We want our own robotic pool cleaner for private pools. It has to scrub and vacuum the floor in straight lanes rather than at random, and climb the walls to the waterline. We sell through pool dealers in the middle of the market, so cost matters, but not at the price of a robot that comes back after one season. Plan for 12,000 a year. We have our own assembly line and a tooling budget, and we buy in motors and standard hardware.

It runs from the poolside supply we already sell: 24 V DC (30 V at most), 8 A, tripping at 9 A. Its switch is the only stop. The floating cable is fixed too: two cores, 8 mm thick, with an angled plug for an IP68 panel socket with an M16 thread. People will drag the robot to the edge by that cable, so allow 100 N on it. Then they lift it out full of water: allow 200 N on whatever they lift it by. Dry, it should weigh no more than 10 kg. Parked with its handle up, it must fit a space 450 mm long, 550 wide and 550 high.

Pools are up to 3 m deep, chlorinated or salt, and the robot will lie in the sun. A run lasts two to three hours. I want at least 15 m³/h drawn in from the floor with clean filters, at least 12 m/min across the floor, and room for 2 kg of wet leaves and sand. Owners must get the filters out from the top without tools. With the lid open and the pump running, a standard 12 mm test finger must not reach the pump's moving parts. Dealers should be able to change worn parts with ordinary hand tools.

The designer's answer:

**What the brief comes down to**

There are four load cases: holding on to a wall under water, a 200 N lift, a 100 N cable pull, and 3 m of water (30 kPa) on the electrics. I assume a friction of 0.3 on wet tile.

**1. One jet both cleans and holds the robot on**

A propeller in the body draws water in from below and throws it out of the top. The reaction presses the robot onto floor or wall, so no second thruster is needed.

- The propeller has a lead of 56 mm. At 2,800 rpm that is 2.6 m/s through 3,450 mm², or 32 m³/h without slip. I count on about 20.
- The outlet is 63 mm across and has about 2,240 mm² open between its spokes. The thrust is 1000 × 0.00556² / 0.00224 = 14 N.
- Two floor nozzles open about 4,200 mm². Leaks round the lid and body take roughly a tenth, which leaves 18 m³/h through the nozzles.

**2. Pump in the middle, a filter at each end**

One large filter at one end would be simpler to empty. Two 82 mm filter bays in a row beside the 100 mm motor unit would push the pump 82 mm off centre. One axle would then get 10.8 N of the jet and the other 3.2 N, and a tug on the cable would lift the light end. So there are two baskets, about 3 litres together, each over its own nozzle. The nozzles slide 10 mm by hand, from 14 to 4 mm above the floor: high for leaves, low for sand.

**3. Every roller is driven**

If only one axle drove, it would carry half the jet, and 7 × 0.3 = 2.1 N would not hold the 2.5 N that the robot weighs under water. A toothed TPU track on each side therefore couples the front and rear wheels, and each wheel turns a foam roller. The axles are 305 mm apart and the rollers 84 mm in diameter, which makes 389 mm.

Each side has its own motor. Together with a gyroscope this allows straight lanes and turns on the spot.

**4. From motor to roller by belt**

A 59 mm gearmotor on the axle line, 42 mm up, would hang to 12.5 mm above the floor and take the roller's place. It sits at 76 mm instead and drives one wheel by a T10 belt, 15 teeth to 22.

- Speed: 89 × 15/22 = 61 rpm, or 16 m/min on an 84 mm roller.
- Torque: 0.9 × 22/15 = 1.3 N m, about 1.25 after losses. That is 30 N at each side's rollers.
- Need: water drag at that speed is about ½ × 1000 × 1 × 0.1 × 0.27² = 3.6 N. Grip is the limit, not torque.
- The pulley's hub runs in a nylon bush under the belt, so the belt's pull stays off the gearbox bearing 41 mm behind.
- A toothed roller on an eccentric stud tensions the belt from inside and never bends it backward.

The left motor also rocks a bristle bar under the middle. An eccentric of 4 mm on a 15 mm crank gives about 15 degrees each way.

**5. One dry box for everything electric**

Three separately sealed motors would need three housings and sealed leads between them. One box of glass-filled PP has one flat joint, three shafts, one socket, and eight motor screws over sealing washers.

- The lid squeezes a 3 mm O-ring to 2.3 mm under 18 screws.
- Each shaft passes two lip seals rated at 1 bar, with grease between them.
- The long walls are 3 mm thick and 97 mm high inside. At 3 m depth they would see 0.03 × 97² / (2 × 3²) = 16 MPa as plain plates, so ribs 38 mm apart stiffen them.
- The pump motor loses about 30 W. A soft pad leads it into an aluminium plate on the wet floor, with a rise of some 22 K across the pad.
- Pump 4.5 A, drives 1 A each and board 0.1 A make 6.6 A. With all three motors at their limits it is 7.9 A.

**6. Almost weightless, but never afloat**

Foam inside the skirts and the handle, with the air in the hollow grip, leaves an estimated 0.25 kg under water. Nothing in the model seals the grip's sawn ends yet, so its 0.14 litre will fill; nearly 0.4 kg is then left, which the jet only just holds on a wall. Plugs or sealant must be added. Wheels and roller tubes have holes so that they flood; trapped air would float the robot. The handle swings freely and floats upright. It locks in three places along a slot, to trim the robot on the wall.

**7. Lifting it full of water**

The 200 N go through a hollow grip, two arms, a trunnion and bracket on each side, and the side plates into the tub. The grip sees 200 × 176 / 4 = 8,800 N mm. Its outer wall alone has a section modulus of about 2,100 mm³, so the stress stays near 4 MPa, where ASA yields at about 40. Flaps under the tub open as the robot leaves the water and drain it. The cable is clamped on the box lid, so no pull reaches its plug.

**8. A lid that suction pulls shut**

The whole dome hinges at the rear, and a latch beside the outlet hooks under two lugs on the duct. The pump's suction pulls the lid onto the tub's rim. Lips under it reach inside the tub's side walls and keep them from being drawn in. With the lid open, vanes in the duct's top and bars round its mouth leave no gap over 11 mm.

**Making, at 12,000 a year**

- Injection moulding for the shells and mechanisms, with walls mostly of 2 to 3 mm and draft on the faces along the draw.
- ASA for covers in the sun, ABS for tub and side plates, acetal for wheels and pulleys, PA6 for bushes, PP for filters and the snap-on guards.
- The right side's running gear is the left's turned half round, so one side-plate mould and one wheel mould serve both sides.
- The grip is an extruded profile, sawn to length. Axles are 7.94 mm stainless 316 bar, tapped at both ends.
- Flaps, filter cloths, flap bars and the heat plate are cut from sheet. Floats and roller sleeves are moulded foam. The springs are coiled from stainless wire.
- Bought: gearmotors, pump motor, seals, O-rings, belts, socket, cable, bristle strip, heat pad, hinge pins, washers and stainless screws.

**Assembly and service**

1. Fit flaps, nozzles and end strips to the tub.
2. Build and close the motor unit, fit the propeller and lower the unit in.
3. Add brush and side plates, then wheels, belts and tracks. Tighten the motor unit's feet only now, when the pulley bushes have lined it up.
4. Slide in the rollers and axles; add floats, skirts and guards.
5. Add handle, cable, duct, filters and lid.

Motor leads plug into the board while the box lid lies beside the box. Their slack is tied over the left gearmotor.

**Check against the brief**

- Size: met with the handle parked in its front notch; 389 × 475 mm, and about 467 mm high there with the handle up. Out of the water nothing locks it upright, so it has to lean on something or hang from a hook. Folded back, it makes the robot about 480 mm long with the slide in the middle, 30 mm too long for the space. For parking, the owner therefore locks it in the front notch, 47 mm further forward, and leans it back: even if it drops all the way, the robot is 480 − 47 = 433 mm long. If the pool needs another notch for the walls, it has to be set again before the next run.
- Mass: 9 kg by estimate; to be weighed.
- Supply: met at work, 6.6 A. With all motors at their limits, 7.9 A leaves only 0.1 A, and limits 2% high would already pass 8 A. Their tolerance is to be worked out and tested, and the limits set lower to suit.
- Floor speed: 16 m/min by gearing; grip to be tested.
- Flow: 18 m³/h by estimate; to be tested.
- Walls: to be tested. Grip is 14 × 0.3 = 4.2 N against 2.5 N, or 3.8 N until the handle's hollow grip is sealed. Once it is, about 0.3 kg of sand uses up the difference, and then the robot stays on the floor until it is emptied. Drag will also make it climb more slowly than it drives. The control program, still to be written, must therefore take the walls first, on emptied filters, and the floor afterwards. Before release the buyer must say whether that is enough, given that 2 kg of sand, 12.2 N under water, would need a jet of (12.2 + 2.5) / 0.3 = 49 N.
- 2 kg of debris: 3 litres hold it if it packs to 0.67 kg per litre. Wet sand does, but loose wet leaves may not, so a fill is to be weighed and the baskets enlarged if it falls short. Only for floor work if much of it is sand.
- 200 N lift and 100 N cable pull: the grip holds by calculation; the whole paths are to be tested.
- 3 m depth, heat over a three-hour run, and straight lanes: to be tested in a tank.
- Sun, chlorine and salt over the years, and wear of seals, bushes and rollers beyond one season: to be tested. The springs are of 304, which pits in salt pools, and must change to 316.
- Test finger: met, gaps under 11 mm.
- Filters without tools: met; fold the handle, lift the latch and open the lid.
- Dealer service: met with screwdrivers, a spanner and a punch, but it takes time. The skirts, and so the rollers, come off only after the handle, and the motor unit only after the side plates. The latter is the price of bearings right under the belts.
- Cost: not costed; parts, moulds and assembly are to be priced before tooling is ordered.

design.py (build123d, millimetres) builds the pieces and their assembly, and ends with product, the parts list, where each made piece names the folder of its shop programs. Its other words: bodies: what moves as one, the first standing still; joins: how the copies of a body hold; joints: a tree, each at 0 in the pose drawn; after: joints that move first; holds_by: the pair that keeps a setting, or hand, or load; flexible: thin and springy; stops: copies that meet at the end of a range; loops: pins that close a linkage; couples: gears, screws, belts and cables; rolls: how it runs on the floor; springs: their two ends; cables: drawn only; order: each copy with the way it comes from, and how far; show: about six seconds of the product at work; comes_out: pulls right out; along: threaded on before the wire is fixed; carries: the load of its use; yearly: how many are made in a year; spec: the ratings, loads, sizes and flows of such a product; turn: leaves its place by turning; drives: what moves each axis; tools: tool points with their payload. Part 1 of 3:

FILE: design.py
"""Robotic pool cleaner with tracks, PVA rollers and a floating handle. x runs forward, y to its left, z up."""
import math
from bisect import bisect
from functools import cache
from itertools import accumulate

from build123d import *


WALL = 2.5
SEAM = 0.8  # gap between covers

# Body: one skin from skirt to skirt. Rows: x and z of the middle profile, x and z of the side crease, fullness across.
HALF_WIDTH, HALF_LENGTH, HEM = 212, 184, 26
BODY = [(233, 10, 165, 10, 13), (232, 45, 165, 45, 13), (228, 76, 164, 76, 13), (212, 104, 158, 96, 9.5), (197, 121, 150, 107, 9),
        (185, 130, 140, 114, 10), (161, 145, 126, 120, 9.5), (136, 159, 105, 125, 7.5), (88, 178, 70, 133, 6), (0, 195, 0, 148, 4.6),
        (-72, 207, -76, 162, 4.5), (-122, 213, -118, 163, 5.5), (-155, 208, -146, 153, 6.5), (-184, 188, -165, 133, 8),
        (-208, 140, -172, 105, 11), (-226, 76, -168, 70, 13), (-232, 45, -165, 45, 13), (-233, 10, -165, 10, 13)]
STRIP_Y, STRIP_HEM, STRIP_BAND, STRIP_RIBS = 156, 96, 112, [32 * k - 144 for k in range(10)]
ARCH_Y, GUARD_X, GUARD_TOP, GUARD_R, GUARD_BEAD, LAND_Y = 197, 116, 70, 21, 3.3, 203
GUARD_HOOKS = [(133, 58, 1), (159, 56, 1), (127, 31, -1)]  # x, z, and which way the barb points
GUARD_WINDOWS = [(8, 4), (7, 7), (12, 4)]  # width and height, over each barb
GUARD_FEET, GUARD_DOWELS, GUARD_CATCH = [(122, 46), (146, 63), (155, 32)], [(132, 44), (144, 53)], 0.8
SCOOP = [(-115, 50), (125, 33), (125, 99), (-115, 146)]
SCOOP_DEPTHS, SCOOP_FLANK = [(-112, -0.9), (-100, 0.2), (-80, 3.6), (-58, 6.7), (-20, 5.4), (110, 0), (124, -0.6)], 15  # x and depth; the width of its blended flanks
SIDE_BLEND, RIM_BLEND, POCKET_BLEND, LATCH_BLEND = 10, 7, 4, 0.8
VENT = (-140, 197, 5)

# Hatch: its seam in plan (x, y, corner radius), the raised platform, and the hollow flank between them.
HATCH_FRONT, HATCH_REAR, HATCH_SIDE = 160, -146, 186
BRACKET_X, BRACKET_IN, BRACKET_SPLIT, BRACKET_FOOT = 72, 148.5, 168, 142
HATCH = [(HATCH_FRONT, 155, 38), (BRACKET_X, HATCH_SIDE, 0), (-BRACKET_X, HATCH_SIDE, 0), (HATCH_REAR, 168, 52)]
CROWN = [(-135, 246, 0.7), (-95, 254, 1.0), (-50, 259.5, 1.5), (0, 258, 1.8), (35, 251, 2), (70, 238, 2.1), (100, 219, 2.1), (120, 202, 2.1),
         (145, 175, 2.1)]  # x, z, and the fall across in thousandths of y squared
FLANK = [(160, 0, 129, 0, 2.8), (160, 60, 129, 32, 2.8), (160, 116, 128, 58, 2.8), (151, 149, 123, 76, 2.6), (122, 169, 108, 87, 2.2),
         (71, 185, 68, 97, 2.6), (0, 188, 0, 102, 3), (-66, 185, -50, 100, 2.6), (-110, 174, -82, 94, 2.2), (-138, 152, -98, 82, 2.2),
         (-146, 116, -103, 60, 2.2), (-146, 60, -104, 30, 2.2), (-146, 0, -105, 0, 2.2)]  # seam x, y; rim x, y; hollowness
PANEL = [(118, 72, 17), (5, 104, 300), (-93, 80, 16)]
PANEL_T, POCKET_DEPTH = 2.2, 14
POCKET = [(101, 50, 14), (30, 66, 60), (-8, 66, 1.5), (-8, 47.5, 0), (-31, 47.5, 13), (-42, 0, 120)]
GRILLE = [(35, 0, 0), (39, 46.7, 12), (-30.4, 46.7, 12.2), (-41.2, 0, 119.2)]
OUTLET_D, SPOKES, GRILLE_SCREWS = 63, 16, [(27, -34), (-21, 37)]
GRILLE_SEAT, GRILLE_BOSS, LATCH_REST = 7.5, 9.5, (56, 35)  # depths of screw head and boss; the pins that the latch lies on
LATCH_X, LATCH_Z, LATCH_Y, LATCH_LIP, CATCH_Z = 16, 243.5, 47.7, 71, 214  # pivot and hooks
LATCH_SPRING, LATCH_SPRING_Z, LATCH_SPRING_L = (6, 58), 229, 17
HINGE_X, HINGE_Z, HINGE_Y = -151, 215, 22
PORT_Y, PORT_Z, PORT_TILT, PORT_HALF, PORT_TOP = -129, 195, 30, 28, -108
PORT_SCREWS, PORT_LAP = [(-21, 176), (21, 176)], 2.6

# Handle, in its own frame: the pivot is the y axis. Rows: y and z of the seam, half width, height of the cover, depth of the arm.
PIVOT_Z, HANDLE_LEAN = 188, 27
ARM = [(212.5, 0, 25, 10, 9), (218, 40, 25.5, 10, 9), (225, 95, 25.5, 10, 10), (227.5, 122, 25.5, 9, 11), (226.5, 141, 25.5, 9, 11),
       (223, 159, 25.5, 9, 12), (219.5, 169, 26, 11, 16), (216, 178, 28, 22, 19), (209, 192, 31, 31, 20), (199, 206, 33, 33, 20),
       (169, 232, 33, 34, 20), (141, 244, 33, 34, 20), (116, 250, 33, 34, 21), (105, 251, 32, 32, 20.5), (96, 251, 30, 27, 19), (88, 252, 24.5, 16.5, 16.5)]
ARM_WALL, COVER_END, ARM_SLOPES = 2.8, 115, (0.07, 0.13)  # the sides of cover and arm slope away from their seam
ARM_END, GRIP_Z, GRIP_W, GRIP_H = 92, 252, 44, 28
GRIP_END, GRIP_SCREWS = 104, [(x, GRIP_Z + z) for x in (-12, 12) for z in (-7, 7)]  # the grip sits 16 deep in each arm
LEG_RIBS, LEG_RIB_RISE = (-11, 11), 3  # x, and how far they reach into the cover
COVER_SCREWS = [(32, 210.5), (177, 208)]  # z, and y of the seat
COVER_KEYS, TONGUE_Z = (70, 115, 155), 271  # ribs and a tongue key the cover into the arm
BUTTON_D, BUTTON_TOP = 29, 233
BUTTON_TRAVEL, BUTTON_RIM, SPRING_SEAT, PIN_END, PIN_SEAT = 4, 218, 196, 214, 212
SLOT_SLOPE, SLOT_W, SLOT_TRAVEL, SLOT_FACE, DETENT_Y = 6, 14, 47, 193, 187
BRACKET = [(BRACKET_X, BRACKET_FOOT, 0), (BRACKET_X, 202, 24), (-58, 218, 18), (-BRACKET_X, 174, 0), (-BRACKET_X, BRACKET_FOOT, 0)]
BRACKET_SCREWS, TAB_TOP, TAB_RIBS, TAB_RIB_END = [(-54, 160), (54, 160)], 174, (47, 59), 165  # the side plate's ribbed tabs carry the bracket

# Running gear. Belt and track have T10 teeth.
AXLE_X, AXLE_Z, AXLE_D, AXLE_HALF, AXLE_CHAMFER = 152.5, 42, 7.938, LAND_Y - WALL, 0.8
WHEEL_VENT = (25, 0, 5)  # one of six holes in the wheel's web, behind the side plate
AXLE_TAP, AXLE_DRILL, THRUST_Y = 10, 12.5, 190.7  # depths of the M4 in each end, and the thrust washer's place
ROLLER_D, ROLLER_IN, ROLLER_OUT, TUBE_D, HEX = 84, 11, 140, 50, 20
PITCH, WHEEL_TEETH, PULLEY_TEETH, IDLER_TEETH, BELT_TEETH, TRACK_TEETH, LUGS = 10, 22, 15, 12, 50, 83, 68
WHEEL_R, PULLEY_R, IDLER_R = (teeth * PITCH / math.tau for teeth in (WHEEL_TEETH, PULLEY_TEETH, IDLER_TEETH))
FLANGE_Y, FLANGE_T, TRACK_Y, TRACK_W, TRACK_BAND, CAP_Y, JOURNAL_D = 155.3, 2, 169.2, 18, 2.2, 188, 24
BELT_Y, BELT_W, PULLEY_FLANGE_T, HUB_D, BUSH_END = 157.6, 8, 1.2, 14, 162.3  # the belt's place, and the pulley's journal in the side plate
PULLEY_FLANGE = BELT_Y + BELT_W + 0.3
HORN_W, HORN_DEPTH, CAP_SEAT = 2.6, 6.2, 178.3  # the track's guide horns run between the drum's end and the cap
DRUM_END = TRACK_Y + TRACK_W - HORN_W - 0.3
MOTOR_Z, IDLER_X, ECCENTRIC, ECCENTRIC_D = 76, 62, 4, 22
STUD_D, STUD_THROW, STUD_FLOOR, STUD_HEAD, STUD_STEPS = 24, 5.5, 3.2, 27, 24  # the tension roller's eccentric stud
TRACK_STRETCH = 1.4  # the track is made so much short at each end, and pulls 27 N
BRUSH_Z, CRANK, LINK_Y, LINK_T = 22, 15, 146.5, 3

# Chassis
FLOOR, TUB_Y, TUB_X, PLATE_Y, SLOT_TOP = 18, 143, 170, 151, 166
TUB = [(12, 30, 4), (17, FLOOR, 4), (102, FLOOR, 6), (104, 55, 20), (136, 95, 10), (TUB_X, 100, 6), (TUB_X + 1.5, 268, 0)]  # x, z, radius
PLATE_SCREWS = [(x * way, z) for way in (1, -1) for x, z in ((96, 39), (114, 112))]
BOSS_END = PLATE_Y + 4
SKIRT_SCREWS, SKIRT_RESTS, POST_END = [(92, 120), (-92, 120)], [(96, 58), (-96, 58)], 190
POSTS = SKIRT_SCREWS + SKIRT_RESTS
RIM_GAP, LAP, LEDGE_T = 0.1, 4, 1.8  # the hatch lies on the tub's rim, and laps ledges under its seams; suction pulls it shut
LIP_SPANS, LIP_T, LIP_DEPTH, LIP_LEAD, LIP_PLAY = [(-136, -34), (34, 148)], 1.5, 7, (0.6, 2.5), 0.5  # the hatch's lips, inside the tub's side walls
STRIP_FLOOR = 1.5  # the skin behind the rear strip's upper screws
STRIP_SCREWS = {1: [(-110, 115), (0, 115), (110, 115)], -1: [(-110, 115), (110, 115), (-80, 165), (80, 165)]}  # y, z
NOZZLE_X, NOZZLE_Y, NOZZLE_W, NOZZLE_L, NOZZLE_TRAVEL, COLLAR_TOP = 74, 62, 26, 110, 10, 38
BASKET_FLOOR, BASKET_Y, BASKET_T = 50.1, 128, 2
HOLD_DOWN, LID_T = (74, 120), 2.1  # the hatch's posts over each filter, and the filter lid's thickness
BASKET = [(53.2, BASKET_FLOOR), (96, BASKET_FLOOR), (134, 139), (52, 166)]  # x, z
LID_SKIRT, LID_RIBS = 8, [(63, 13), (92, 17), (116, 13)]  # depth; x and height
CLOTH_W, CLOTH_H, SHEET_T, SHEET_R = 240, 84, 1, 4  # thickness and corners of cloths and flaps
FLAP_PITCH, FLAP_EDGE, FLAP_HOLE, INLET_FLAP, DRAIN_FLAP = 36, 5, 4.8, (27, 112), (34, 100)  # reach from the pegs, length
FLAP_SEAT, FLAP_BAR, FLAP_BAR_HOLE = 0.8, (7, 96, 2), 3.1  # a bar squeezes the flap to the height of the pegs' shoulders
TUB_GATE = (26, 0, 4.4)  # the pip where the melt comes in

# Sealed motor unit
BOX_X, BOX_Y, BOX_FLOOR, BOX_TOP, BOX_WALL = 36.5, 122.6, 38, 138, 3
FLANGE_X, FLANGE_END, BOX_FLANGE_T, LID_PITCH, LID_SPIGOT = 50, 140.4, 4.2, 38, 7  # the flange's ends prop the tub's side walls
BOX_FEET, FOOT_Z = [(x, y) for x in (-27, 27) for y in (-95, 95)], 24
LID_SCREWS = [*[(x, LID_PITCH * k) for x in (-46, 46) for k in range(-3, 4)], *[(x, y) for x in (-18, 18) for y in (-133, 133)]]
MOTOR_FACE, MOTOR_SCREWS, SHAFT_END = 120.5, [(x, z) for x in (-22, 22) for z in (-22, 22)], 161.5
SHIM_W, SHIM_R, SHIM_TAB, PILOT_D, PILOT_SEAT, PILOT_L, MOTOR_HOLE = 58, 5, 42, 14, 14.16, 6, 4.4
HEAT_W, HEAT_L, HEAT_R, HEAT_T, HEAT_PAD = 60, 243.6, 3, 2.28, (26.2, 58, 5.5)  # the plate, and its pad's bore, outside and free thickness
SEAL_D, SEAL_W, SEAL_Y = 19, 7, 127  # each seat takes two rotary shaft seals 8 x 19 x 7, with grease between them
PUMP_TOP, EAR_T, PUMP_EARS = 126, 4, [(x, y) for x in (-27, 27) for y in (-27, 27)]
DUCT_FOOT, DUCT_TOP, DUCT_D, DUCT_POSTS, PROPELLER_Z = 164, 232, 70, [(x, y) for x in (-31, 31) for y in (-31, 31)], 168
BOARD_Y, BOARD_Z, BOARD_W, BOARD_L, BOARD_T, BOARD_R, BOARD_HOLES = 79, 132.4, 62, 80, 1.6, 3, [(x, y) for x in (-26, 26) for y in (-35, 35)]
SOCKET_Y, SACHET_Y, SACHET = -64, -100, (22, 34, 7)
CABLE_D, CABLE_Z, CABLE_BEND, CLAMP_Y, CLAMP_SCREW, CLAMP_T = 8, 166.5, 26, -88, 9.5, 3
CLAMP_Z = CABLE_Z + CABLE_D / 2 - 0.6
INLET_BARS = [90 * k + 13.5 * n for k in range(4) for n in range(-2, 3)]


# ---------------------------------------------------------------- sketches and features
def at(axis, u, v, w):
    """The point with u, v across an axis and w along it."""
    return {"X": (w, u, v), "Y": (u, w, v), "Z": (u, v, w)}[axis]


def both(half):
    """An outline from its corners on the +v side, front to rear."""
    return [*half, *[(u, -v, r) for u, v, r in half[::-1] if v]]


def rect(u0, u1, v0, v1, r=0):
    return [(u0, v0, r), (u1, v0, r), (u1, v1, r), (u0, v1, r)]


def corners(points):
    """Each corner (u, v, radius) with the directions that lead in and out, and how far the outline turns there."""
    for a, b, c in zip([points[-1], *points], points, [*points[1:], points[0]]):
        p, q = Vector(b[0] - a[0], b[1] - a[1]).normalized(), Vector(c[0] - b[0], c[1] - b[1]).normalized()
        yield Vector(b[0], b[1]), (b[2] if len(b) > 2 else 0), p, q, math.atan2(p.cross(q).Z, p.dot(q))


def grown(points, by):
    """The outline moved outward."""
    way, out = math.copysign(1, sum(c[4] for c in corners(points))), []
    for b, r, p, q, turn in corners(points):
        m = b + Vector(p.Y + q.Y, -p.X - q.X) * (way * by / (1 + p.dot(q)))
        out.append((m.X, m.Y, r and max(r + by * way * math.copysign(1, turn), 0.2)))
    return out


def sketch(shape, axis="Z", w=0, by=0):
    """A face square to an axis at w: a circle (u, v, diameter) or an outline of corners (u, v, radius), grown by some amount."""
    if isinstance(shape, tuple):
        return Face(Wire.make_circle(shape[2] / 2 + by, Plane(at(axis, shape[0], shape[1], w), at(axis, 0.6, 0.8, 0), at(axis, 0, 0, 1))))
    put, ends, edges = lambda p: Vector(at(axis, p.X, p.Y, w)), [], []
    for b, r, p, q, turn in corners(grown(shape, by) if by else shape):
        t = r * math.tan(abs(turn) / 2)
        ends.append((put(b - p * t), t > 1e-6 and put(b + (q - p).normalized() * (r / math.cos(turn / 2) - r)), put(b + q * t)))
    for (a, m, b), (c, _, _) in zip(ends, [*ends[1:], ends[0]]):
        edges += [Edge.make_three_point_arc(a, m, b)] if m else []
        edges += [Edge.make_line(b, c)] if (c - b).length > 1e-5 else []
    return Face(Wire(edges))


def pad(shape, axis, a, b, draft=0.0, by=0.0):
    """The sketch extruded from a to b; it narrows toward b by the draft in degrees."""
    first = sketch(shape, axis, a, by)
    if not draft:
        return extrude(first, amount=abs(b - a), dir=at(axis, 0, 0, math.copysign(1, b - a)), mode=Mode.PRIVATE).solid()
    last = sketch(shape, axis, b, by - abs(b - a) * math.tan(math.radians(draft)))
    return Solid.make_loft([first.outer_wire(), last.outer_wire()], ruled=True)


def turned(profile, axis="Z", u=0, v=0):
    """A profile of (radius, w) revolved about an axis through u, v."""
    face = Face(Wire.make_polygon([at(axis, u + 0.6 * r, v + 0.8 * r, w) for r, w in profile]))
    return revolve(face, Axis(at(axis, u, v, 0), at(axis, 0, 0, 1)), mode=Mode.PRIVATE).solid()


def block(x0, x1, y0, y1, z0, z1):
    return pad(rect(x0, x1, y0, y1), "Z", z0, z1)


def cut(*tools):
    add(tools, mode=Mode.SUBTRACT)


def keep(tool):
    add(tool, mode=Mode.INTERSECT)


def common(a, b):
    return Compound((a & b).solids())


def polar(r, degrees, u=0, v=0):
    return u + r * math.cos(math.radians(degrees)), v + r * math.sin(math.radians(degrees))


def smooth(rows, count, measure, gentle=False):
    """Rows at even steps on curves through the given ones; the columns in measure set the steps. Gentle curves never overshoot."""
    steps = [math.dist([a[i] for i in measure], [b[i] for i in measure]) for a, b in zip(rows, rows[1:])]
    rates = [[(v - u) / h for u, v in zip(a, b)] for a, b, h in zip(rows, rows[1:], steps)]
    mean = lambda p, q, g, h: (2 * p * q / (p + q) if p * q > 0 else 0) if gentle else (p * h + q * g) / (g + h)
    slopes = [rates[0], *([mean(p, q, g, h) for p, q in zip(a, b)] for a, b, g, h in zip(rates, rates[1:], steps, steps[1:])), rates[-1]]
    run, out = [0, *accumulate(steps)], []
    for i in range(count):
        k = min(bisect(run, s := run[-1] * i / (count - 1)) - 1, len(steps) - 1)
        t, h = (s - run[k]) / steps[k], steps[k]
        out.append([(1 + 2 * t) * (1 - t) ** 2 * a + t * (1 - t) ** 2 * h * p + t * t * (3 - 2 * t) * b + t * t * (t - 1) * h * q
                    for a, b, p, q in zip(rows[k], rows[k + 1], slopes[k], slopes[k + 1])])
    return out


def spline(points, closed=False):
    return Edge.make_spline([Vector(*p) for p in points], periodic=closed, parameters=list(range(len(points) + closed)))


def height(line, x):
    """z at x on a line of (x, z) points."""
    a, b = next(((a, b) for a, b in zip(line, line[1:]) if (a[0] - x) * (b[0] - x) <= 0), line[-2:])
    return a[1] + (b[1] - a[1]) * (x - a[0]) / (b[0] - a[0])


# ---------------------------------------------------------------- the skin
def body_line(y, depth=0.0, count=45):
    """The body's side profile at y, front to rear, depth under the skin."""
    rows, out = smooth(BODY, count, (0, 1, 2, 3)), []
    for k, (ax, az, bx, bz, full) in enumerate(rows):
        p, q = rows[max(k - 1, 0)], rows[min(k + 1, count - 1)]
        na, nb = (Vector(p[i + 1] - q[i + 1], (q[i] - p[i]) * (0 < k < count - 1)).normalized() * depth for i in (0, 2))
        a, b = Vector(ax, az) + na, Vector(bx, bz) + nb * 0.4
        m = a + (b - a) * (abs(y) / (HALF_WIDTH - depth)) ** full
        out.append((m.X, m.Y))
    return out


def body_z(x, y):
    return height(body_line(y, 0, 120), x)


def end_wall(way, depth, side):
    """All beyond the flat front or rear face. It leans 1 degree for the strip's mould and, at the side, 1 degree for the skirt's."""
    lean = math.tan(math.radians(1))
    face = Plane((way * (HALF_LENGTH - depth), STRIP_Y, STRIP_BAND), z_dir=(way, lean * side, lean))
    return Solid.make_box(900, 900, 100).moved(Location((-450, -450, 0))).moved(face.location)


@cache
def body(depth=0.0, side=True):
    """The solid under the skin: the left side, or the middle between the skirts."""
    across = (130, 150, 165, 177, 186, 193, 198.5, 203, 206.5, 209.5, 212) if side else range(-168, 169, 24)
    wires = []
    for y in across:
        y *= (HALF_WIDTH - depth) / HALF_WIDTH
        line = [(x, y, z - depth * (k in (0, 44))) for k, (x, z) in enumerate(body_line(y, depth))]
        wires.append(Wire([spline(line), Edge.make_line(line[-1], line[0])]))
    return Solid.make_loft(wires).cut(end_wall(1, depth, side), end_wall(-1, depth, side)).solid()


def crown_z(x, y=0.0):
    line = smooth(CROWN, 120, (0, 1))
    return height(line, x) - height([(r[0], r[2]) for r in line], x) * y * y / 1000


@cache
def platform(depth=0.0):
    """The solid under the hatch's crowned top."""
    line, wires = smooth(CROWN, 11, (0, 1)), []
    for k, (x, z, fall) in enumerate(line):
        p, q = line[max(k - 1, 0)], line[min(k + 1, 10)]
        slope = (q[1] - p[1]) / (q[0] - p[0])
        a, m, b = [Vector(x, y, z - fall * y * y / 1000 - depth * math.hypot(1, slope, fall * y / 500)) for y in (-125, 0, 125)]
        arch = Edge.make_bezier(a, m * 2 - (a + b) / 2, b)
        wires.append(Wire([arch, *Wire.make_polygon([b, (x, 125, 100 - depth), (x, -125, 100 - depth), a], close=False).edges()]))
    return Solid.make_loft(wires)


@cache
def flank_net():
    """Rings round the hatch's flank, from outside its seam to above its rim."""
    half = smooth([(FLANK[1][0], -FLANK[1][1], FLANK[1][2], -FLANK[1][3], FLANK[1][4]), *FLANK, (FLANK[-2][0], -FLANK[-2][1], FLANK[-2][2], -FLANK[-2][3], FLANK[-2][4])], 400, (0, 1, 2, 3))
    half = smooth([FLANK[0], *[r for r in half if r[1] > 3], FLANK[-1]], 29, (0, 1, 2, 3))
    rays = []
    for sx, sy, rx, ry, hollow in half:
        low, high = body_z(sx, sy), crown_z(rx, ry)
        slope = (body_z(sx + (rx - sx) * 0.3, sy + (ry - sy) * 0.3) - low) / 0.3
        rays.append([Vector(sx + (rx - sx) * t, sy + (ry - sy) * t, low + slope * t + (high - low - slope) * max(t, 0) ** hollow) for t in (k / 7 for k in range(-1, 10))])
    return list(zip(*rays, *[[Vector(p.X, -p.Y, p.Z) for p in ray] for ray in rays[-2:0:-1]]))


@cache
def over_flank(depth=0.0):
    """All that lies over the flank, or over a face at that depth under it."""
    net, rings = flank_net(), []
    for i, ring in enumerate(net):
        out, inn = net[max(i - 1, 0)], net[min(i + 1, len(net) - 1)]
        normals = [(ring[(k + 1) % len(ring)] - ring[k - 1]).cross(inn[k] - out[k]).normalized() for k in range(len(ring))]
        rings.append(Wire([spline([p - n * depth for p, n in zip(ring, normals)], True)]))
    return Solid.extrude(Shell.make_loft(rings).face(), (0, 0, 200))


@cache
def dome(depth=0.0, top=None):
    """The solid under the hatch."""
    crown = block(-170, 180, -200, 200, 110 - depth, 300).cut(pad(both(PANEL), "Z", 0, 400, by=16).cut(platform(depth if top is None else top)))
    return common(crown, pad(both(HATCH), "Z", 90, 310, by=2.5 - depth / 10)).cut(over_flank(depth)).solid()


@cache
def arm_rows(depth=0.0):
    y0, _, half, high, deep = ARM[0]
    lean, r = (ARM[1][0] - y0) / ARM[1][1], half - depth
    tip = [(y0 - lean * r * math.cos(a), -r * math.cos(a), r * math.sin(a) + depth, high - 2 * math.cos(a) ** 4, deep - math.cos(a) ** 4)
           for a in map(math.radians, (11, 25, 40, 56, 73))]
    return smooth([*tip, *ARM], 64, range(5), True)


@cache
def arm_body(depth=0.0):
    """One arm of the handle with its cover, or the room at that depth inside them."""
    rows, wires = arm_rows(depth), []
    full = lambda f: math.copysign(abs(f) ** 0.55, f) if abs(f) > 1e-9 else 0
    for k, (y, z, *sizes) in enumerate(rows):
        p, q = rows[max(k - 1, 0)], rows[min(k + 1, len(rows) - 1)]
        run = math.dist(p[:2], q[:2])
        turn = math.atan2(p[0] - q[0], q[1] - p[1]) if z > 125 else 0
        turn = math.pi / 2 if k == len(rows) - 1 else turn
        w, high, deep = [s - depth * (math.hypot(1, (b - a) / run) if z > 0 else 1) for s, a, b in zip(sizes, p[2:], q[2:])]
        out = Vector(0, math.cos(turn), math.sin(turn))
        halves = [[Vector(way * (w - slope * size * full(math.sin(a))) * full(math.cos(a)), y, z) + out * (way * size * full(math.sin(a)))
                   for a in map(math.radians, (0, 6, 20, 40, 62, 80, 90, 100, 118, 140, 160, 174, 180))] for way, size, slope in zip((1, -1), (high, deep), ARM_SLOPES)]
        wires.append(Wire([spline(half) for half in halves]))
    return Solid.make_loft(wires)


def cover_side(by=0.0):
    """All on the cover's side of the seam in the handle, grown by some amount."""
    lean = (ARM[1][0] - ARM[0][0]) / ARM[1][1]
    line = [*[(ARM[0][0] + lean * z, z) for z in range(-34, 0, 6)], *[(y, z) for y, z, *_ in arm_rows() if z > 0 and y > COVER_END + 7]]
    normals = [Vector(0, p[1] - q[1], q[0] - p[0]).normalized() * by for p, q in zip([line[0], *line], [*line[1:], line[-1]])]
    points = [Vector(-70, y, z) + n for (y, z), n in zip(line, normals)]
    end = Vector(-70, COVER_END - by, 258)
    corner = Edge.make_tangent_arc(points[-1], points[-1] - points[-2], end)
    rest = Wire.make_polygon([end, (-70, end.Y, 320), (-70, 290, 320), (-70, 290, -70), (-70, points[0].Y, -70), points[0]], close=False)
    return Solid.extrude(Face(Wire([Edge.make_spline(points), corner, *rest.edges()])), (140, 0, 0))


# ---------------------------------------------------------------- belt and track
def loop(wheels):
    """The pitch line clockwise round wheels (x, z, radius; negative where it presses on the back): its length, and the point s along it and h outside it."""
    angles, legs = [], []
    for (x0, z0, r0), (x1, z1, r1) in zip(wheels, [*wheels[1:], wheels[0]]):
        angles.append(math.atan2(z1 - z0, x1 - x0) + math.acos((r0 - r1) / math.hypot(x1 - x0, z1 - z0)))
    for k, (x, z, r) in enumerate(wheels):
        come, go, (x1, z1, r1) = angles[k - 1], angles[k], wheels[(k + 1) % len(wheels)]
        legs.append((abs(r) * (math.copysign(1, r) * (come - go) % math.tau), x, z, r, come, True))
        legs.append((math.sqrt((x1 - x) ** 2 + (z1 - z) ** 2 - (r - r1) ** 2), x, z, r, go, False))
    run = [0, *accumulate(leg[0] for leg in legs)]

    def point(s, h):
        k = min(bisect(run, s % run[-1]), len(legs)) - 1
        (_, x, z, r, a, wraps), t = legs[k], s % run[-1] - run[k]
        a, t = (a - t / r, 0) if wraps else (a, t)
        return x + (r + h) * math.cos(a) + t * math.sin(a), z + (r + h) * math.sin(a) - t * math.cos(a)

    return run, point


def belt_wheels(idler_z):
    return [(AXLE_X, AXLE_Z, WHEEL_R), (IDLER_X, idler_z, IDLER_R), (0, MOTOR_Z, PULLEY_R)]


# The toothed tension roller lies inside the belt, which is never bent backward. It is drawn at the middle of its stud's throw, which takes up 0.5 to 3.8 of belt.
IDLER_Z = min((z / 10 for z in range(300, 480)), key=lambda z: abs(loop(belt_wheels(z))[0][-1] - BELT_TEETH * PITCH))
BELT_RUN, belt_point = loop(belt_wheels(IDLER_Z))
TRACK_RUN, track_point = loop([(way * (AXLE_X - TRACK_STRETCH), AXLE_Z, WHEEL_R) for way in (1, -1)])


def bearing_of(point, s, x, z):
    return math.atan2(point(s, 0)[1] - z, point(s, 0)[0] - x)


# The driven wheel has a gap at the top; the belt's teeth follow from that, and the other wheels' from the belt's.
BELT_PHASE = (bearing_of(belt_point, 0, AXLE_X, AXLE_Z) - math.pi / 2) * WHEEL_R % PITCH
IDLER_PHASE, PULLEY_PHASE = (math.degrees(bearing_of(belt_point, s, x, z) - (BELT_PHASE - s) % PITCH / r) for s, (x, z, r) in zip(BELT_RUN[2::2], belt_wheels(IDLER_Z)[1:]))
STUD_X = IDLER_X - STUD_THROW
WHEEL_PHASE = 90


def toothed(point, count, pitch, phase, tooth, y, round_tip=False):
    """A closed outline of teeth along a line; tooth is (half width, h) at its root and at its tip."""
    (root, low), (tip, high) = tooth
    put, edges = lambda s, h: Vector(at("Y", *point(s, h), y)), []

    def bow(a, m, b):
        return Edge.make_line(a, b) if (m - (a + b) / 2).length < 0.02 else Edge.make_three_point_arc(a, m, b)

    for s in (phase + k * pitch for k in range(count)):
        a, b, c, d, e = put(s - root, low), put(s - tip, high), put(s + tip, high), put(s + root, low), put(s + pitch - root, low)
        crest = bow(b, put(s, high + 0.8 * tip), c) if round_tip else Edge.make_line(b, c)
        edges += [Edge.make_line(a, b), crest, Edge.make_line(c, d), bow(d, put(s + pitch / 2, low), e)]
    return Wire(edges)


def pulley_teeth(teeth, phase, y0, y1):
    """A T10 pulley's toothed drum about the y axis, with half a degree of draft from y0 to y1."""
    r = teeth * PITCH / math.tau
    point = lambda s, h: polar(r + h, phase - math.degrees(s / r))
    ends = [toothed(point, teeth, PITCH, 0, ((3.1 + d, -0.89 - d), (2 + d, -3.7 - d)), y) for y, d in ((y0, 0), (y1, abs(y1 - y0) * 0.0095))]
    return Solid.make_loft(ends, ruled=True)


# ---------------------------------------------------------------- covers
def ends(shape):
    """A feature of the front and its mirror image at the rear."""
    return [shape, shape.mirror(Plane.YZ)]


def sides(shape):
    return [shape, shape.mirror(Plane.XZ)]


def tube(u, v, outer, bore, axis, a, b):
    """A boss from its root a to its end b, with draft outside and in its hole."""
    over = math.copysign(1, b - a)
    return pad((u, v, outer), axis, b, a, -0.6).cut(pad((u, v, bore + 0.1), axis, b + over, a - over, 0.56))


def scoop(depth=0.0):
    """The hollow in a skirt's side. Its flanks blend into face and floor, and it fades out forward."""
    rows = []
    for x, deep in smooth(SCOOP_DEPTHS, 22, (0,), True):
        low, high = height(SCOOP[:2], x) - 2 - depth / 3, height(SCOOP[2:], x) + 2 + depth / 3
        sunk = [(z, math.sin(math.pi / 2 * min(1, (z - low) / SCOOP_FLANK, (high - z) / SCOOP_FLANK)) ** 2) for z in (low + (high - low) * k / 36 for k in range(37))]
        rows.append(Wire([spline([(x, HALF_WIDTH - depth + 0.25 - (deep + 0.25) * share, z) for z, share in sunk])]))
    return Solid.extrude(Shell.make_loft(rows).face(), (0, 12, 0))


def guard_notch(depth=0.0):
    """The recess at a lower corner in which a guard lies."""
    return pad([(GUARD_X, -20), (GUARD_X, GUARD_TOP + 0.3, GUARD_R + 0.6), (230, GUARD_TOP + 0.3), (230, -20)], "Y", LAND_Y - depth, 225, -1.5, depth)


def wheel_arch(by=0.0):
    return pad([(100, -20), (100, STRIP_HEM), (180, STRIP_HEM, 22), (ARCH_Y, 78, 22), (ARCH_Y + 0.6, -20)], "X", 172, 230, by=by)


def arch_band(by=0.0):
    """The shallow band that runs on from the strip and fades round the wheel arch."""
    band = pad([(100, 60), (100, STRIP_BAND), (172, STRIP_BAND, 30), (194, 84), (194, 60)], "X", 170, 230, by=by)
    return common(band, pad([(HALF_LENGTH - 1.2 - by, 140), (HALF_LENGTH - 0.6 - by, 200), (230, 200), (230, 140)], "Z", 0, 200))


def skirt_room(depth=0.0):
    """The skirt's outside, with its side blended into its top, or the room at that depth in it."""
    crease = body(depth).faces().sort_by(Axis.Y)[-1].edges().sort_by(SortBy.LENGTH)[-1]
    return body(depth).fillet(SIDE_BLEND - depth, [crease]).cut(scoop(depth), *ends(guard_notch(depth)))


@cache
def make_left_skirt():
    with BuildPart() as skirt:
        add(skirt_room())
        cut(skirt_room(WALL))
        cut(block(-300, 300, 0, STRIP_Y + SEAM / 2, -10, 300), block(-300, 300, 0, 300, -10, HEM))
        cut(pad(both(HATCH), "Z", 100, 300, by=SEAM / 2))
        cut(*ends(wheel_arch()), pad(VENT, "Y", 150, 220))
        cut(*ends(arch_band()))
        cut(*ends(pad([(166, GUARD_TOP + 0.2), (166, HEM, 14), (140, HEM), (140, 0), (230, 0), (230, GUARD_TOP + 0.2)], "Y", 190, 225)))
        cut(*[w for x, z, way in GUARD_HOOKS for w in ends(pad(rect(x - 3.5, x + 3.5, *sorted((z - way * 1.45, z - way * 4.2))), "Y", 195, 205))])
        cut(*[w for x, z in GUARD_DOWELS for w in ends(pad((x, z, 3.1), "Y", 195, 205))])
        add([common(tube(x, z, 8, 2.8, "Y", HALF_WIDTH, POST_END), skirt_room(WALL / 2)) for x, z in POSTS])
        add(ends(tube(AXLE_X, AXLE_Z, 12.5, AXLE_D + 0.26, "Y", LAND_Y - 1, THRUST_Y + 2)))  # seats of the axles
        cut(*ends(pad((AXLE_X, AXLE_Z, 4.5), "Y", 195, 205)))  # for their screws, under the guards
    return skirt.part


def make_right_skirt():
    with BuildPart() as skirt:
        add(make_left_skirt())
        mirror(about=Plane.XZ, mode=Mode.REPLACE)
    return skirt.part


GUARD_PLAN = [(100, 180, 0), (100, HALF_WIDTH, 0), (168, HALF_WIDTH, 45), (HALF_LENGTH - 1, 206.5, 5), (HALF_LENGTH, 180, 0)]


def guard_bead():
    """The round bead along the guard's top. It runs out into the face round the inner corner."""
    drop, sunk = 2, 0.4
    x, z = GUARD_X + 0.6 + GUARD_R, GUARD_TOP - GUARD_R
    stations = [(Vector(at("Y", *polar(GUARD_R - drop, 180 - 18 * k, x, z), HALF_WIDTH - down)), Vector(at("Y", *polar(1, 180 - 18 * k), 0)), Vector(at("Y", *polar(1, 90 - 18 * k), 0)))
                for k, down in enumerate((4, 2.4, 1.2, 0.6, sunk, sunk))]  # middle, outward, along
    plan = sketch(GUARD_PLAN, "Z", GUARD_TOP - drop, -sunk).outer_wire()
    along = [(plan @ (k / 90), Vector(0, 0, 1), plan % (k / 90)) for k in range(90)]
    stations += sorted((s for s in along if s[0].X > x + 4 and s[0].Y > ARCH_Y - 4), key=lambda s: s[0].X - s[0].Y)
    return Solid.make_loft([Wire.make_circle(GUARD_BEAD, Plane(*station)) for station in stations])


@cache
def make_front_left_guard():
    """Also the rear right one. Each hook has a window over its barb. Two dowels in the skirt carry it, so that the hooks only hold it on."""
    x0, t = GUARD_X + 0.6, 2.2
    side = [(x0, HEM), (x0, GUARD_TOP, GUARD_R), (192, GUARD_TOP), (191, 60, 10), (169, HEM, 32)]
    with BuildPart() as guard:
        add(pad(GUARD_PLAN, "Z", 0, 90))
        add(guard_bead())
        cut(pad(GUARD_PLAN, "Z", -1, 91, by=-t))
        keep(pad(side, "Y", ARCH_Y + 0.5, 230, 0.6))
        for (x, z, way), (wide, high) in zip(GUARD_HOOKS, GUARD_WINDOWS):
            cut(pad(rect(x - wide / 2, x + wide / 2, *sorted((z - way * 2, z + way * (high - 2))), 0.6), "Y", 207, 220, -0.7))
            back, face, y = z - way * 3.15, z - way * 1.55, LAND_Y - WALL - 0.1
            barb = face + way * (GUARD_CATCH + 0.1)
            hook = [(HALF_WIDTH - 1, back - way * 0.3), (y - 3, back), (y - 3, face - way * 0.4), (y - 0.6, barb), (y, barb), (y, face), (HALF_WIDTH - 1, face - way * 0.12)]
            add(common(pad(hook, "X", x - 4, x + 4), pad(rect(x - 3, x + 3, z - 6, z + 6), "Y", HALF_WIDTH, y - 4, 0.6)))
        add([pad((x, z, 3), "Y", HALF_WIDTH - 1, LAND_Y, 1) for x, z in GUARD_FEET])  # feet on the skirt's land
        add([turned([(0, HALF_WIDTH - 1), (1.55, HALF_WIDTH - 1), (1.42, LAND_Y - 4), (0.9, LAND_Y - 5), (0, LAND_Y - 5)], "Y", x, z) for x, z in GUARD_DOWELS])
    return guard.part


def make_front_right_guard():
    with BuildPart() as guard:
        add(make_front_left_guard())
        mirror(about=Plane.XZ, mode=Mode.REPLACE)
    return guard.part


def tub_x(z):
    return TUB_X + (z - 100) * 1.5 / 168


def tub_y(z, depth=WALL):
    return TUB_Y - depth * 1.4 + depth * z / 280


def under_hatch(x, y):
    return max(p.Z for p, _ in dome(WALL, 2 * PANEL_T).find_intersection_points(Axis((x, y, 0), (0, 0, 1))))


def ledge(line, axis, a, b):
    """A thin shelf from its root a to its free edge b. Its top runs along a line of (u, z), just under the hatch's edge."""
    wires = []
    for w, thin in ((a, -0.05), (b, abs(b - a) * 0.01 - 0.05)):
        top, under = ([at(axis, u, z - RIM_GAP - down, w) for u, z in line] for down in (thin, LEDGE_T - thin))
        wires.append(Wire([spline(top), Edge.make_line(top[-1], under[-1]), spline(under[::-1]), Edge.make_line(under[0], top[0])]))
    return Solid.make_loft(wires, ruled=True)


def seam_ledge(way):
    """The ledge under the hatch's front or rear seam, from wall to wall of the tub."""
    edge, half = sketch(both(HATCH), "Z", 0, -SEAM / 2).outer_wire(), TUB_Y - WALL + (0.1 if way > 0 else 0.6)
    points = [(max((p.X for p, _ in Solid.extrude(Face(edge), (0, 0, 1)).find_intersection_points(Axis((0, y, 0.5), (1, 0, 0)))), key=lambda x: way * x), y)
              for y in (half * k / 20 for k in range(-20, 21))]
    return ledge([(y, under_hatch(x, y)) for x, y in points], "X", points[20][0] + way * (6 if way > 0 else 11), points[0][0] - way * LAP)


def strip(way):
    """The cover over a pair of rollers, between the skirts."""
    with BuildPart() as cover:
        add(body(0.0, False))
        cut(body(WALL, False))
        keep(pad(rect(SEAM / 2 - STRIP_Y, STRIP_Y - SEAM / 2, STRIP_HEM - 0.2, 300), "X", way * 130, way * 200, 0.6, 0.35))
        cut(pad(both(HATCH), "Z", 90, 300, by=SEAM / 2))
        add(common(seam_ledge(way), body(WALL / 2, False)))
        ribs = [pad(rect(y - 1, y + 1, 80, STRIP_BAND - 2, 0.9), "X", way * 170, way * 200) for y in STRIP_RIBS]
        cut(pad(rect(-170, 170, 90, STRIP_BAND), "X", way * (HALF_LENGTH - 1), way * 190).cut(*ribs))
        add([common(tube(y, z, 8, 2.8, "X", way * 190, way * (tub_x(z) + 0.04)), body(WALL / 2, False)) for y, z in STRIP_SCREWS[way]])
    return cover.part


def make_front_strip():
    return strip(1)


def hinge_lug(y):
    side = pad([(HINGE_X + 4.5, 200), (HINGE_X + 4.5, HINGE_Z + 4.5, 4.4), (HINGE_X - 4.5, HINGE_Z + 4, 4), (HINGE_X - 16, 196)], "Y", y - 3, y + 3)
    return common(side, pad(rect(y - 2, y + 2, 190, 230), "X", HINGE_X + 5, HINGE_X - 17, 0.6))


HINGE_LUGS = [way * HINGE_Y + off for way in (1, -1) for off in (-4.4, 4.4)]


def point_rooms(d, floor):
    """Room for the points of the rear strip's upper screws, where the strip leans toward the tub."""
    return [pad((y, z, d), "X", 4 - HALF_LENGTH, 1 - HALF_LENGTH, 15).cut(end_wall(-1, floor, False)) for y, z in STRIP_SCREWS[-1][2:]]


def make_rear_strip():  # as the front one, and higher
    with BuildPart() as cover:
        add(strip(-1))
        add([hinge_lug(y).cut(body(WALL / 2, False)) for y in HINGE_LUGS])
        cut(pad((HINGE_X, HINGE_Z, 2.95), "Y", -80, 80))
        cut(*point_rooms(2.6, STRIP_FLOOR))
    return cover.part


def port_outline():
    return [(-PORT_HALF, -170), (PORT_HALF, -170), (PORT_HALF, PORT_TOP, 25), (-PORT_HALF, PORT_TOP, 25)]


def hatch_knuckle(y):
    return pad([(HINGE_X - 4.2, HINGE_Z - 4.2, 4.1), (HINGE_X + 8, HINGE_Z - 4.2), (HINGE_X + 24, HINGE_Z + 1), (HINGE_X + 24, HINGE_Z + 4.2), (HINGE_X - 4.2, HINGE_Z + 4.2, 4.1)], "Y", y - 2, y + 2)


def hatch_lip(a, b):
    """It reaches down inside the tub's left wall, from x = a to b, and holds its rim against the suction. Its edge has a lead-in."""
    wires, (lead_in, lead_up) = [], LIP_LEAD
    for x in (a + (b - a) * k / 12 for k in range(13)):
        root = under_hatch(x, TUB_Y - WALL)
        top, edge = root + 2 * WALL, root - LIP_DEPTH
        outer = [(tub_y(z) - LIP_PLAY - back, z) for z, back in ((top, 0), (edge + lead_up, 0), (edge, lead_in))]
        inner = [(tub_y(root) - LIP_PLAY - LIP_T + (root - z) * math.tan(math.radians(0.6)), z) for z in (edge, top)]
        wires.append(Wire.make_polygon([(x, y, z) for y, z in outer + inner]))
    return common(Solid.make_loft(wires), pad(rect(a, b, 130, 150), "Z", 220, 110, 0.6))


def make_hatch():
    """The whole dome opens. It is notched for the brackets and the port, and rebated for the panel."""
    notch = pad([(BRACKET_X + SEAM, 200), (BRACKET_X + SEAM, BRACKET_IN - SEAM, 13), (-65.5, BRACKET_IN - SEAM, 4), (-74, 200)], "Z", 100, 300)
    with BuildPart() as hatch:
        add(dome())
        fillet(hatch.edges().sort_by(SortBy.LENGTH)[-1], RIM_BLEND)
        cut(dome(WALL, 2 * PANEL_T))
        keep(pad(both(HATCH), "Z", 120, 300, by=-SEAM / 2))
        cut(*sides(notch))
        cut(pad(port_outline(), "Z", 100, 300, by=SEAM))
        cut(pad(both(PANEL), "Z", 150, 300, by=SEAM / 2).cut(platform(PANEL_T + 0.04)))
        cut(pad(both(PANEL), "Z", 150, 300, by=-6))
        add([hatch_knuckle(y).cut(dome(WALL / 2, 1.5 * PANEL_T)) for y in (HINGE_Y, -HINGE_Y)])
        cut(pad((HINGE_X, HINGE_Z, 3.3), "Y", -80, 80))
        posts = sides(common(tube(*HOLD_DOWN, 8, 5.6, "Z", 225, 155), over_basket(LID_T + 1)))
        add([common(p, dome(WALL / 2, 1.5 * PANEL_T)) for post in posts for p in ends(post)])  # they keep the filters down against the flow
        add([lip for span in LIP_SPANS for lip in sides(common(hatch_lip(*span), dome(WALL / 2, 1.5 * PANEL_T)))])
    return hatch.part


def pocket(depth=0.0):
    """The hollow for latch and grille, or all down to that depth under its walls. The finger well's floor blends into its sides."""
    hollow = lambda half: pad(both(half), "Z", 262, 185, 0.8, depth + 0.3).cut(platform(POCKET_DEPTH + depth)).solid()
    well = hollow([*POCKET[:2], (*POCKET[2][:2], 9)])
    floor = max((f for f in well.faces() if f.geom_type != GeomType.PLANE), key=lambda f: f.area)
    return well.fillet(POCKET_BLEND + depth, floor.edges()).fuse(hollow([(LATCH_X, POCKET[2][1], 0), *POCKET[2:]]))


def hook_slots():
    return sides(block(LATCH_X - 7, LATCH_X + 12.5, LATCH_Y - 0.6, LATCH_Y + 3.6, 225, 250))


def make_hatch_panel():
    with BuildPart() as panel:
        add(common(platform(), pad(both(PANEL), "Z", 150, 300, by=-SEAM / 2)))
        cut(platform(PANEL_T).cut(pocket(PANEL_T)))
        cut(pocket())
        floor = platform(POCKET_DEPTH + 1)
        # The collar over the duct, bosses for the grille, and the latch's cradles, rests and spring well
        add(common(pad((0, 0, OUTLET_D + 5), "Z", DUCT_TOP + 0.3, 260, -0.6), floor))
        add([turned([(r, crown_z(x, y) - down) for r, down in ((0, GRILLE_BOSS), (3.1, GRILLE_BOSS), (3.2, 15), (3.1, 22), (0, 22))], "Z", x, y) for x, y in GRILLE_SCREWS])
        add([c.cut(floor) for c in sides(pad(rect(LATCH_X - 5, LATCH_X + 5, 40.6, 43.4), "Z", 230, LATCH_Z + 1, 0.6))])
        add([common(pad((LATCH_REST[0], y, 3.4), "Z", 220, 250, 0.6), platform(WALL + 0.07)).cut(floor) for y in (-LATCH_REST[1], LATCH_REST[1])])
        add(common(pad((*LATCH_SPRING, 11.6), "Z", LATCH_SPRING_Z - 2, 245, -0.6), floor))
        cut(pad((0, 0, OUTLET_D), "Z", 230, 260, -0.6), pad((*LATCH_SPRING, 7.6), "Z", LATCH_SPRING_Z, 250, -0.6), *hook_slots())
        cut(*[pad((x, y, 2.35), "Z", 220, 260) for x, y in GRILLE_SCREWS], pad(rect(LATCH_X - 2.35, LATCH_X + 2.35, LATCH_Z - 2.35, 255, 2.3), "Y", -44, 44))
        cut(block(-44.5, -42.5, -6, 6, 250, 270))  # the slot behind the grille lets the air out of the dome's highest place
    return panel.part


def make_grille():
    """A plate with a spoked outlet. Its rim traps the latch's stub axles."""
    r = OUTLET_D / 2
    with BuildPart() as grille:
        add(pad(both(GRILLE), "Z", 262, 225, 0.6))
        cut(common(pad(both(GRILLE), "Z", 262, 220, -0.6, -2.4), platform(PANEL_T)).cut(
            pad((0, 0, OUTLET_D + 5.4), "Z", 262, 220, 1), *[pad((x, y, 11.4), "Z", 262, crown_z(x, y) - GRILLE_BOSS, 1) for x, y in GRILLE_SCREWS]))
        cut(pad((0, 0, OUTLET_D - 0.4), "Z", 262, 220, -1))
        spoke = pad([(-0.85, 262), (0.85, 262), (0.55, 240), (-0.55, 240)], "X", 8, r + 0.9)
        vanes = pad((0, 0, 19), "Z", 262, 240, 0.6).fuse(*[spoke.rotate(Axis.Z, 360 * k / SPOKES) for k in range(SPOKES)])
        add(vanes.cut(platform(7), common(pad((0, 0, 14.5), "Z", 235, 262, 0.6), platform(PANEL_T))))
        keep(platform())
        cut(platform(POCKET_DEPTH - 0.15))
        cut(*[turned([(0, 220), (1.6, 220), (1.6, crown_z(x, y) - GRILLE_SEAT), (3.7, crown_z(x, y) - GRILLE_SEAT), (3.9, 262), (0, 262)], "Z", x, y) for x, y in GRILLE_SCREWS])
        cut(*sides(pad(rect(LATCH_X - 2.35, LATCH_X + 2.35, 220, LATCH_Z + 2.35, 2.3), "Y", 42, 50)))
    return grille.part


LATCH = [(LATCH_LIP + 3, 0, 300), (LATCH_LIP, 55.6, 5), (30, 65, 60), (1, 65, 1), (1, LATCH_Y, 0), (40, LATCH_Y, 13), (36, 0, 0)]


def make_latch():
    """Lifting the lip swings both hooks forward, off the duct's lugs."""
    outline = [*LATCH, *[(x, -y, r) for x, y, r in LATCH[-2:0:-1]]]
    hook = [(LATCH_X - 5, 256), (LATCH_X - 5, LATCH_Z - 5, 3), (LATCH_X + 1, LATCH_Z - 11), (LATCH_X + 1, CATCH_Z), (LATCH_X - 4, CATCH_Z),
            (LATCH_X - 4, CATCH_Z - 1.2), (LATCH_X + 2, CATCH_Z - 9, 1), (LATCH_X + 6.4, CATCH_Z - 9, 2), (LATCH_X + 7, 256)]
    with BuildPart() as latch:
        add(common(pad(outline, "Z", 200, 270), platform()))
        fillet([e for e in latch.edges() if e.bounding_box().min.Z > 201], LATCH_BLEND)
        cut(platform(WALL))
        under = platform(WALL / 2)
        add(common(pad([(LATCH_LIP - 0.4, 0), (LATCH_LIP - 3, 50), (LATCH_LIP - 1.2, 50), (LATCH_LIP + 1.6, 0), (LATCH_LIP - 1.2, -50), (LATCH_LIP - 3, -50)], "Z", 245, 220, 0.6), under).cut(platform(5.5)))
        blade = pad([(LATCH_Y + 0.6, 200), (LATCH_Y + 2.7, 200), (LATCH_Y + 3.3, 258), (LATCH_Y, 258)], "X", 0, 40)
        add([common(h, under) for h in sides(common(pad(hook, "Y", 40, 60), blade))])
        add(sides(pad((LATCH_X, LATCH_Z, 4.4), "Y", 40, LATCH_Y + 1)))
        seat = LATCH_SPRING_Z + LATCH_SPRING_L
        rib = pad(rect(-3.9, 3.9, -0.85, 0.85), "Z", 256, seat, 1).fuse(pad(rect(-2.6, 2.6, -0.62, 0.62), "Z", seat + 0.5, seat - 2.5, 2))
        add([common(rib.rotate(Axis.Z, turn).moved(Location(LATCH_SPRING)), under) for turn in (0, 90)])  # the spring's seat
    return latch.part


def port_bowl(depth=0.0):
    """The port's recess, with its floor tilted outward."""
    bowl = pad(rect(-24, 24, PORT_Y - 19, PORT_Y + 19, 18), "Z", 236, 175, 4, depth)
    return common(bowl, port_plane(depth) * Solid.make_box(100, 100, 60).moved(Location((-50, -50, 0))))


def port_plane(depth=0.0):
    return Location((0, PORT_Y, PORT_Z), (PORT_TILT, 0, 0)) * Pos(0, 0, -depth)

def make_port():
    y = -BRACKET_IN
    with BuildPart() as port:
        add(common(dome(), pad(port_outline(), "Z", 160, 260, 0.6, 0.55)))
        add(common(dome(WALL + RIM_GAP, 2 * PANEL_T + RIM_GAP), pad(port_outline(), "Z", 160, 260, by=PORT_LAP)))  # a lip under the hatch
        cut(dome(WALL + LEDGE_T, 2 * PANEL_T).cut(port_bowl(2.2)))
        add(common(pad(rect(-26, 26, y - 1, y + 2.5), "Z", 200, 170, 0.8), dome(WALL / 2, 1.5 * PANEL_T)))  # tab
        cut(block(-50, 50, -200, y + 0.05, 0, 300))
        cut(port_bowl())
        cut(pad(rect(-16.5, 16.5, PORT_Y - 13, PORT_Y + 14, 12.5), "Z", 175, 220))
        cut(*[pad((x, z, 3.2), "Y", y - 1, y + 4) for x, z in PORT_SCREWS])
    return port.part


SLOT = Location((0, 0, PIVOT_Z), (0, SLOT_SLOPE, 0))


def along_slot(half, a, b, draft=0.0):
    return pad(rect(-SLOT_TRAVEL - half, SLOT_TRAVEL + half, -half, half, half - 0.01), "Y", a, b, draft).moved(SLOT)


def bracket_room(a, b, depth=WALL):
    return pad([(x, z - 20 * (z == BRACKET_FOOT), r) for x, z, r in BRACKET], "Y", a, b, 1, -depth)


@cache
def make_left_bracket():
    """The outer half, with the slot. Behind the slot a rib has three notches for the lock pin's collar."""
    with BuildPart() as bracket:
        add(pad(BRACKET, "Y", BRACKET_SPLIT + 0.2, HATCH_SIDE - SEAM / 2, 1))
        fillet([e for e in bracket.faces().sort_by(Axis.Y)[-1].edges() if e.center().Z > BRACKET_FOOT + 1], 2.5)
        add(along_slot(13.6, HATCH_SIDE - 1, SLOT_FACE, 6))
        fillet(bracket.faces().sort_by(Axis.Y)[-1].edges(), 1.5)
        cut(bracket_room(BRACKET_SPLIT - 1, HATCH_SIDE - SEAM / 2 - WALL))
        cut(along_slot(11.5, 180, SLOT_FACE - 2.4, 2))
        add(along_slot(SLOT_W / 2 + 2.1, SLOT_FACE - 2, DETENT_Y - 3.4, 1))
        cut(along_slot(SLOT_W / 2, SLOT_FACE + 1, 170, -0.6))
        lands = ends(pad(rect(6.7, SLOT_TRAVEL - 6.7, -15, 15), "Y", DETENT_Y + 0.1, DETENT_Y - 4, 1))
        cut(along_slot(10.6, DETENT_Y, DETENT_Y - 3.5, -1).cut(*[land.moved(SLOT) for land in lands]))
        add([tube(x, z, 8, 2.8, "Y", HATCH_SIDE - 2, PLATE_Y + WALL) for x, z in BRACKET_SCREWS])
        add([pad(rect(x - 1.1, x + 1.1, z + 2.6, TAB_TOP - 1.3), "Y", HATCH_SIDE - 2, PLATE_Y + WALL, 0.6) for x, z in BRACKET_SCREWS])  # gussets
    return bracket.part


def make_right_bracket():
    with BuildPart() as bracket:
        add(make_left_bracket())
        mirror(about=Plane.XZ, mode=Mode.REPLACE)
    return bracket.part


def bracket_back(depth=0.0):
    """The inner half's outside, well rounded on top, or the room inside it."""
    shape = pad([(x, z - 20 * (z == BRACKET_FOOT), r) for x, z, r in BRACKET], "Y", BRACKET_SPLIT - 0.2 + depth, BRACKET_IN + depth, 1, -depth)
    return shape.fillet(13 - depth, [e for e in shape.faces().sort_by(Axis.Y)[0].edges() if e.center().Z > BRACKET_FOOT])


@cache
def bracket_inner_half():
    """A rib and two collars reach to the tub, so that the pump draws no water through its openings."""
    y, z = TUB_Y + 0.15, SLOT_TOP + 0.1
    baffle = pad([(-33.5, z, 3), (33.5, z, 3), *[(x, under_hatch(x, BRACKET_IN - SEAM) - 0.3) for x in (33.5, -33.5)]], "Y", BRACKET_IN + 4, y, 0.6).cut(pad(rect(-31.7, 31.7, z + 1.8, 240, 1.2), "Y", BRACKET_IN + 5, y - 1, -0.6))
    with BuildPart() as back:
        add(bracket_back())
        cut(pad(rect(-40, 48, -8, 10, 8), "Y", BRACKET_IN - 1, BRACKET_IN + 0.8, 20).moved(SLOT))
        add([baffle, *[tube(u, v, 11, 7.6, "Y", BRACKET_IN + 1, y) for u, v in BRACKET_SCREWS]])
        cut(bracket_back(WALL), block(-100, 100, 100, 200, 100, BRACKET_FOOT))
        add([tube(x, z, 6.4, 2.35, "Y", BRACKET_IN + 1, BRACKET_IN + 12) for x, z in PORT_SCREWS])
        cut(*[pad((x, z, 2.3), "Y", 140, BRACKET_IN + WALL + 0.5) for x, z in PORT_SCREWS], *[pad((x, z, 3.8), "Y", 140, 170) for x, z in BRACKET_SCREWS])
    return back.part


def make_left_bracket_back():
    """A ledge under the hatch's edge closes its rib into a frame."""
    line = [(x, under_hatch(x, BRACKET_IN - SEAM)) for x in range(-33, 34, 11)]
    with BuildPart() as back:
        add(bracket_inner_half())
        add(ledge(line, "Y", BRACKET_IN + 1.5, TUB_Y + 0.3))
    return back.part


def make_right_bracket_back():
    """The port stands in its rib."""
    with BuildPart() as back:
        add(bracket_inner_half())
        mirror(about=Plane.XZ, mode=Mode.REPLACE)
    return back.part


# ---------------------------------------------------------------- handle
def grip_outline():
    return rect(-GRIP_W / 2, GRIP_W / 2, GRIP_Z - GRIP_H / 2, GRIP_Z + GRIP_H / 2, 11)


def arm_room(depth=ARM_WALL):
    return arm_body(depth).cut(block(-60, 60, 0, ARM_END + depth, 200, 320), pad(grip_outline(), "Y", GRIP_END + depth, ARM_END, -0.6, depth))


def make_handle_arm():
    """The grey inner shell, with the socket for the grip and the trunnion that rides in the slot. Its coned shoulder lets the handle stand askew."""
    with BuildPart() as arm:
        add(arm_body())
        cut(arm_room())
        cut(cover_side(0.2))
        inside = arm_body(ARM_WALL / 2)
        add([common(pad(rect(x - 1, x + 1, 220, 290), "Y", ARM_END + 1, GRIP_END + ARM_WALL - 0.3, 0.6), inside) for x in (-12, 0, 12)])  # they tie the socket to the skin
        cut(pad(grip_outline(), "Y", GRIP_END, 80, -0.55, 0.05), *[pad((x, z, 3.8), "Y", 80, GRIP_END + 4) for x, z in GRIP_SCREWS])
        add([common(rib, inside).cut(cover_side(-LEG_RIB_RISE)) for rib in (pad(rect(x - 1.2, x + 1.2, 10, 188), "Y", 190, 240, 0.6) for x in LEG_RIBS)])
        add([common(pad((0, z, 11.4), "Y", seat + 2, 185, -0.6), inside) for z, seat in COVER_SCREWS])
        cut(*[turned([(0, 180), (4.2, 180), (3.7, seat), (1.6, seat), (1.6, seat + 3), (0, seat + 3)], "Y", 0, z) for z, seat in COVER_SCREWS])
        add(common(pad((0, 0, BUTTON_D), "Y", BUTTON_RIM - BUTTON_TRAVEL, 200, -1), inside))  # the button's stop
        add(turned([(0, DETENT_Y + 0.3), (6.3, DETENT_Y + 0.3), (6.73, DETENT_Y + 0.8), (6.8, SLOT_FACE + 0.4), (7.8, SLOT_FACE + 0.4), (10.8, SLOT_FACE + 1.2), (11.1, 207), (0, 207)], "Y"))
        cut(turned([(0, 180), (5.08, 180), (5.25, SPRING_SEAT), (8.3, SPRING_SEAT), (8.5, 207), (12.3, 207), (12.5, 216), (0, 216)], "Y"))
    return arm.part


def make_handle_cover():
    with BuildPart() as cover:
        add(arm_body())
        cut(arm_room())
        keep(cover_side(-0.2))
        add([common(tube(0, z, 6.4, 2.35, "Y", 250, seat + 2), arm_body(ARM_WALL / 2)) for z, seat in COVER_SCREWS])
        keys = [pad(rect(-40, 40, z - 1.1, z + 1.1), "Y", 245, height([(r[1], r[0]) for r in ARM], z) - 4.5, 0.6) for z in COVER_KEYS]
        slots = [pad(rect(x - 1.3, x + 1.3, 0, 200), "Y", 240, 200, -0.6).cut(cover_side(-LEG_RIB_RISE - 0.3)) for x in LEG_RIBS]
        keys = [key.cut(*slots) for key in keys]
        keys.append(pad(rect(-40, 40, TONGUE_Z - 0.1, TONGUE_Z + 2.5), "Y", 165, COVER_END - 8, 0.6))
        add([common(key, arm_body(ARM_WALL + 0.15)).fuse(common(common(key, arm_body(ARM_WALL / 2)), cover_side(-0.2))) for key in keys])
        cut(pad((0, 0, BUTTON_D + 0.8), "Y", 214, 230))
    return cover.part


def make_handle_float():
    with BuildPart() as foam:
        add(arm_body(ARM_WALL + 0.3))
        keep(pad(rect(COVER_END + 3, 260, 190, TONGUE_Z - 0.4), "X", -50, 50))
    return foam.part


def make_grip():
    """A hollow profile with four screw ports."""
    with BuildPart() as grip:
        extrude(sketch(grip_outline(), "Y", -GRIP_END), amount=2 * GRIP_END, dir=(0, 1, 0))
        cut(pad(grip_outline(), "Y", -120, 120, by=-2.2))
        for x, z in GRIP_SCREWS:
            add([pad((x, z, 7), "Y", -GRIP_END, GRIP_END), block(x - 3, x + 3, -GRIP_END, GRIP_END, *sorted((z, GRIP_Z + math.copysign(GRIP_H / 2 - 1.5, z - GRIP_Z))))])
            cut(pad((x, z, 2.8), "Y", -120, 120))
    return grip.part
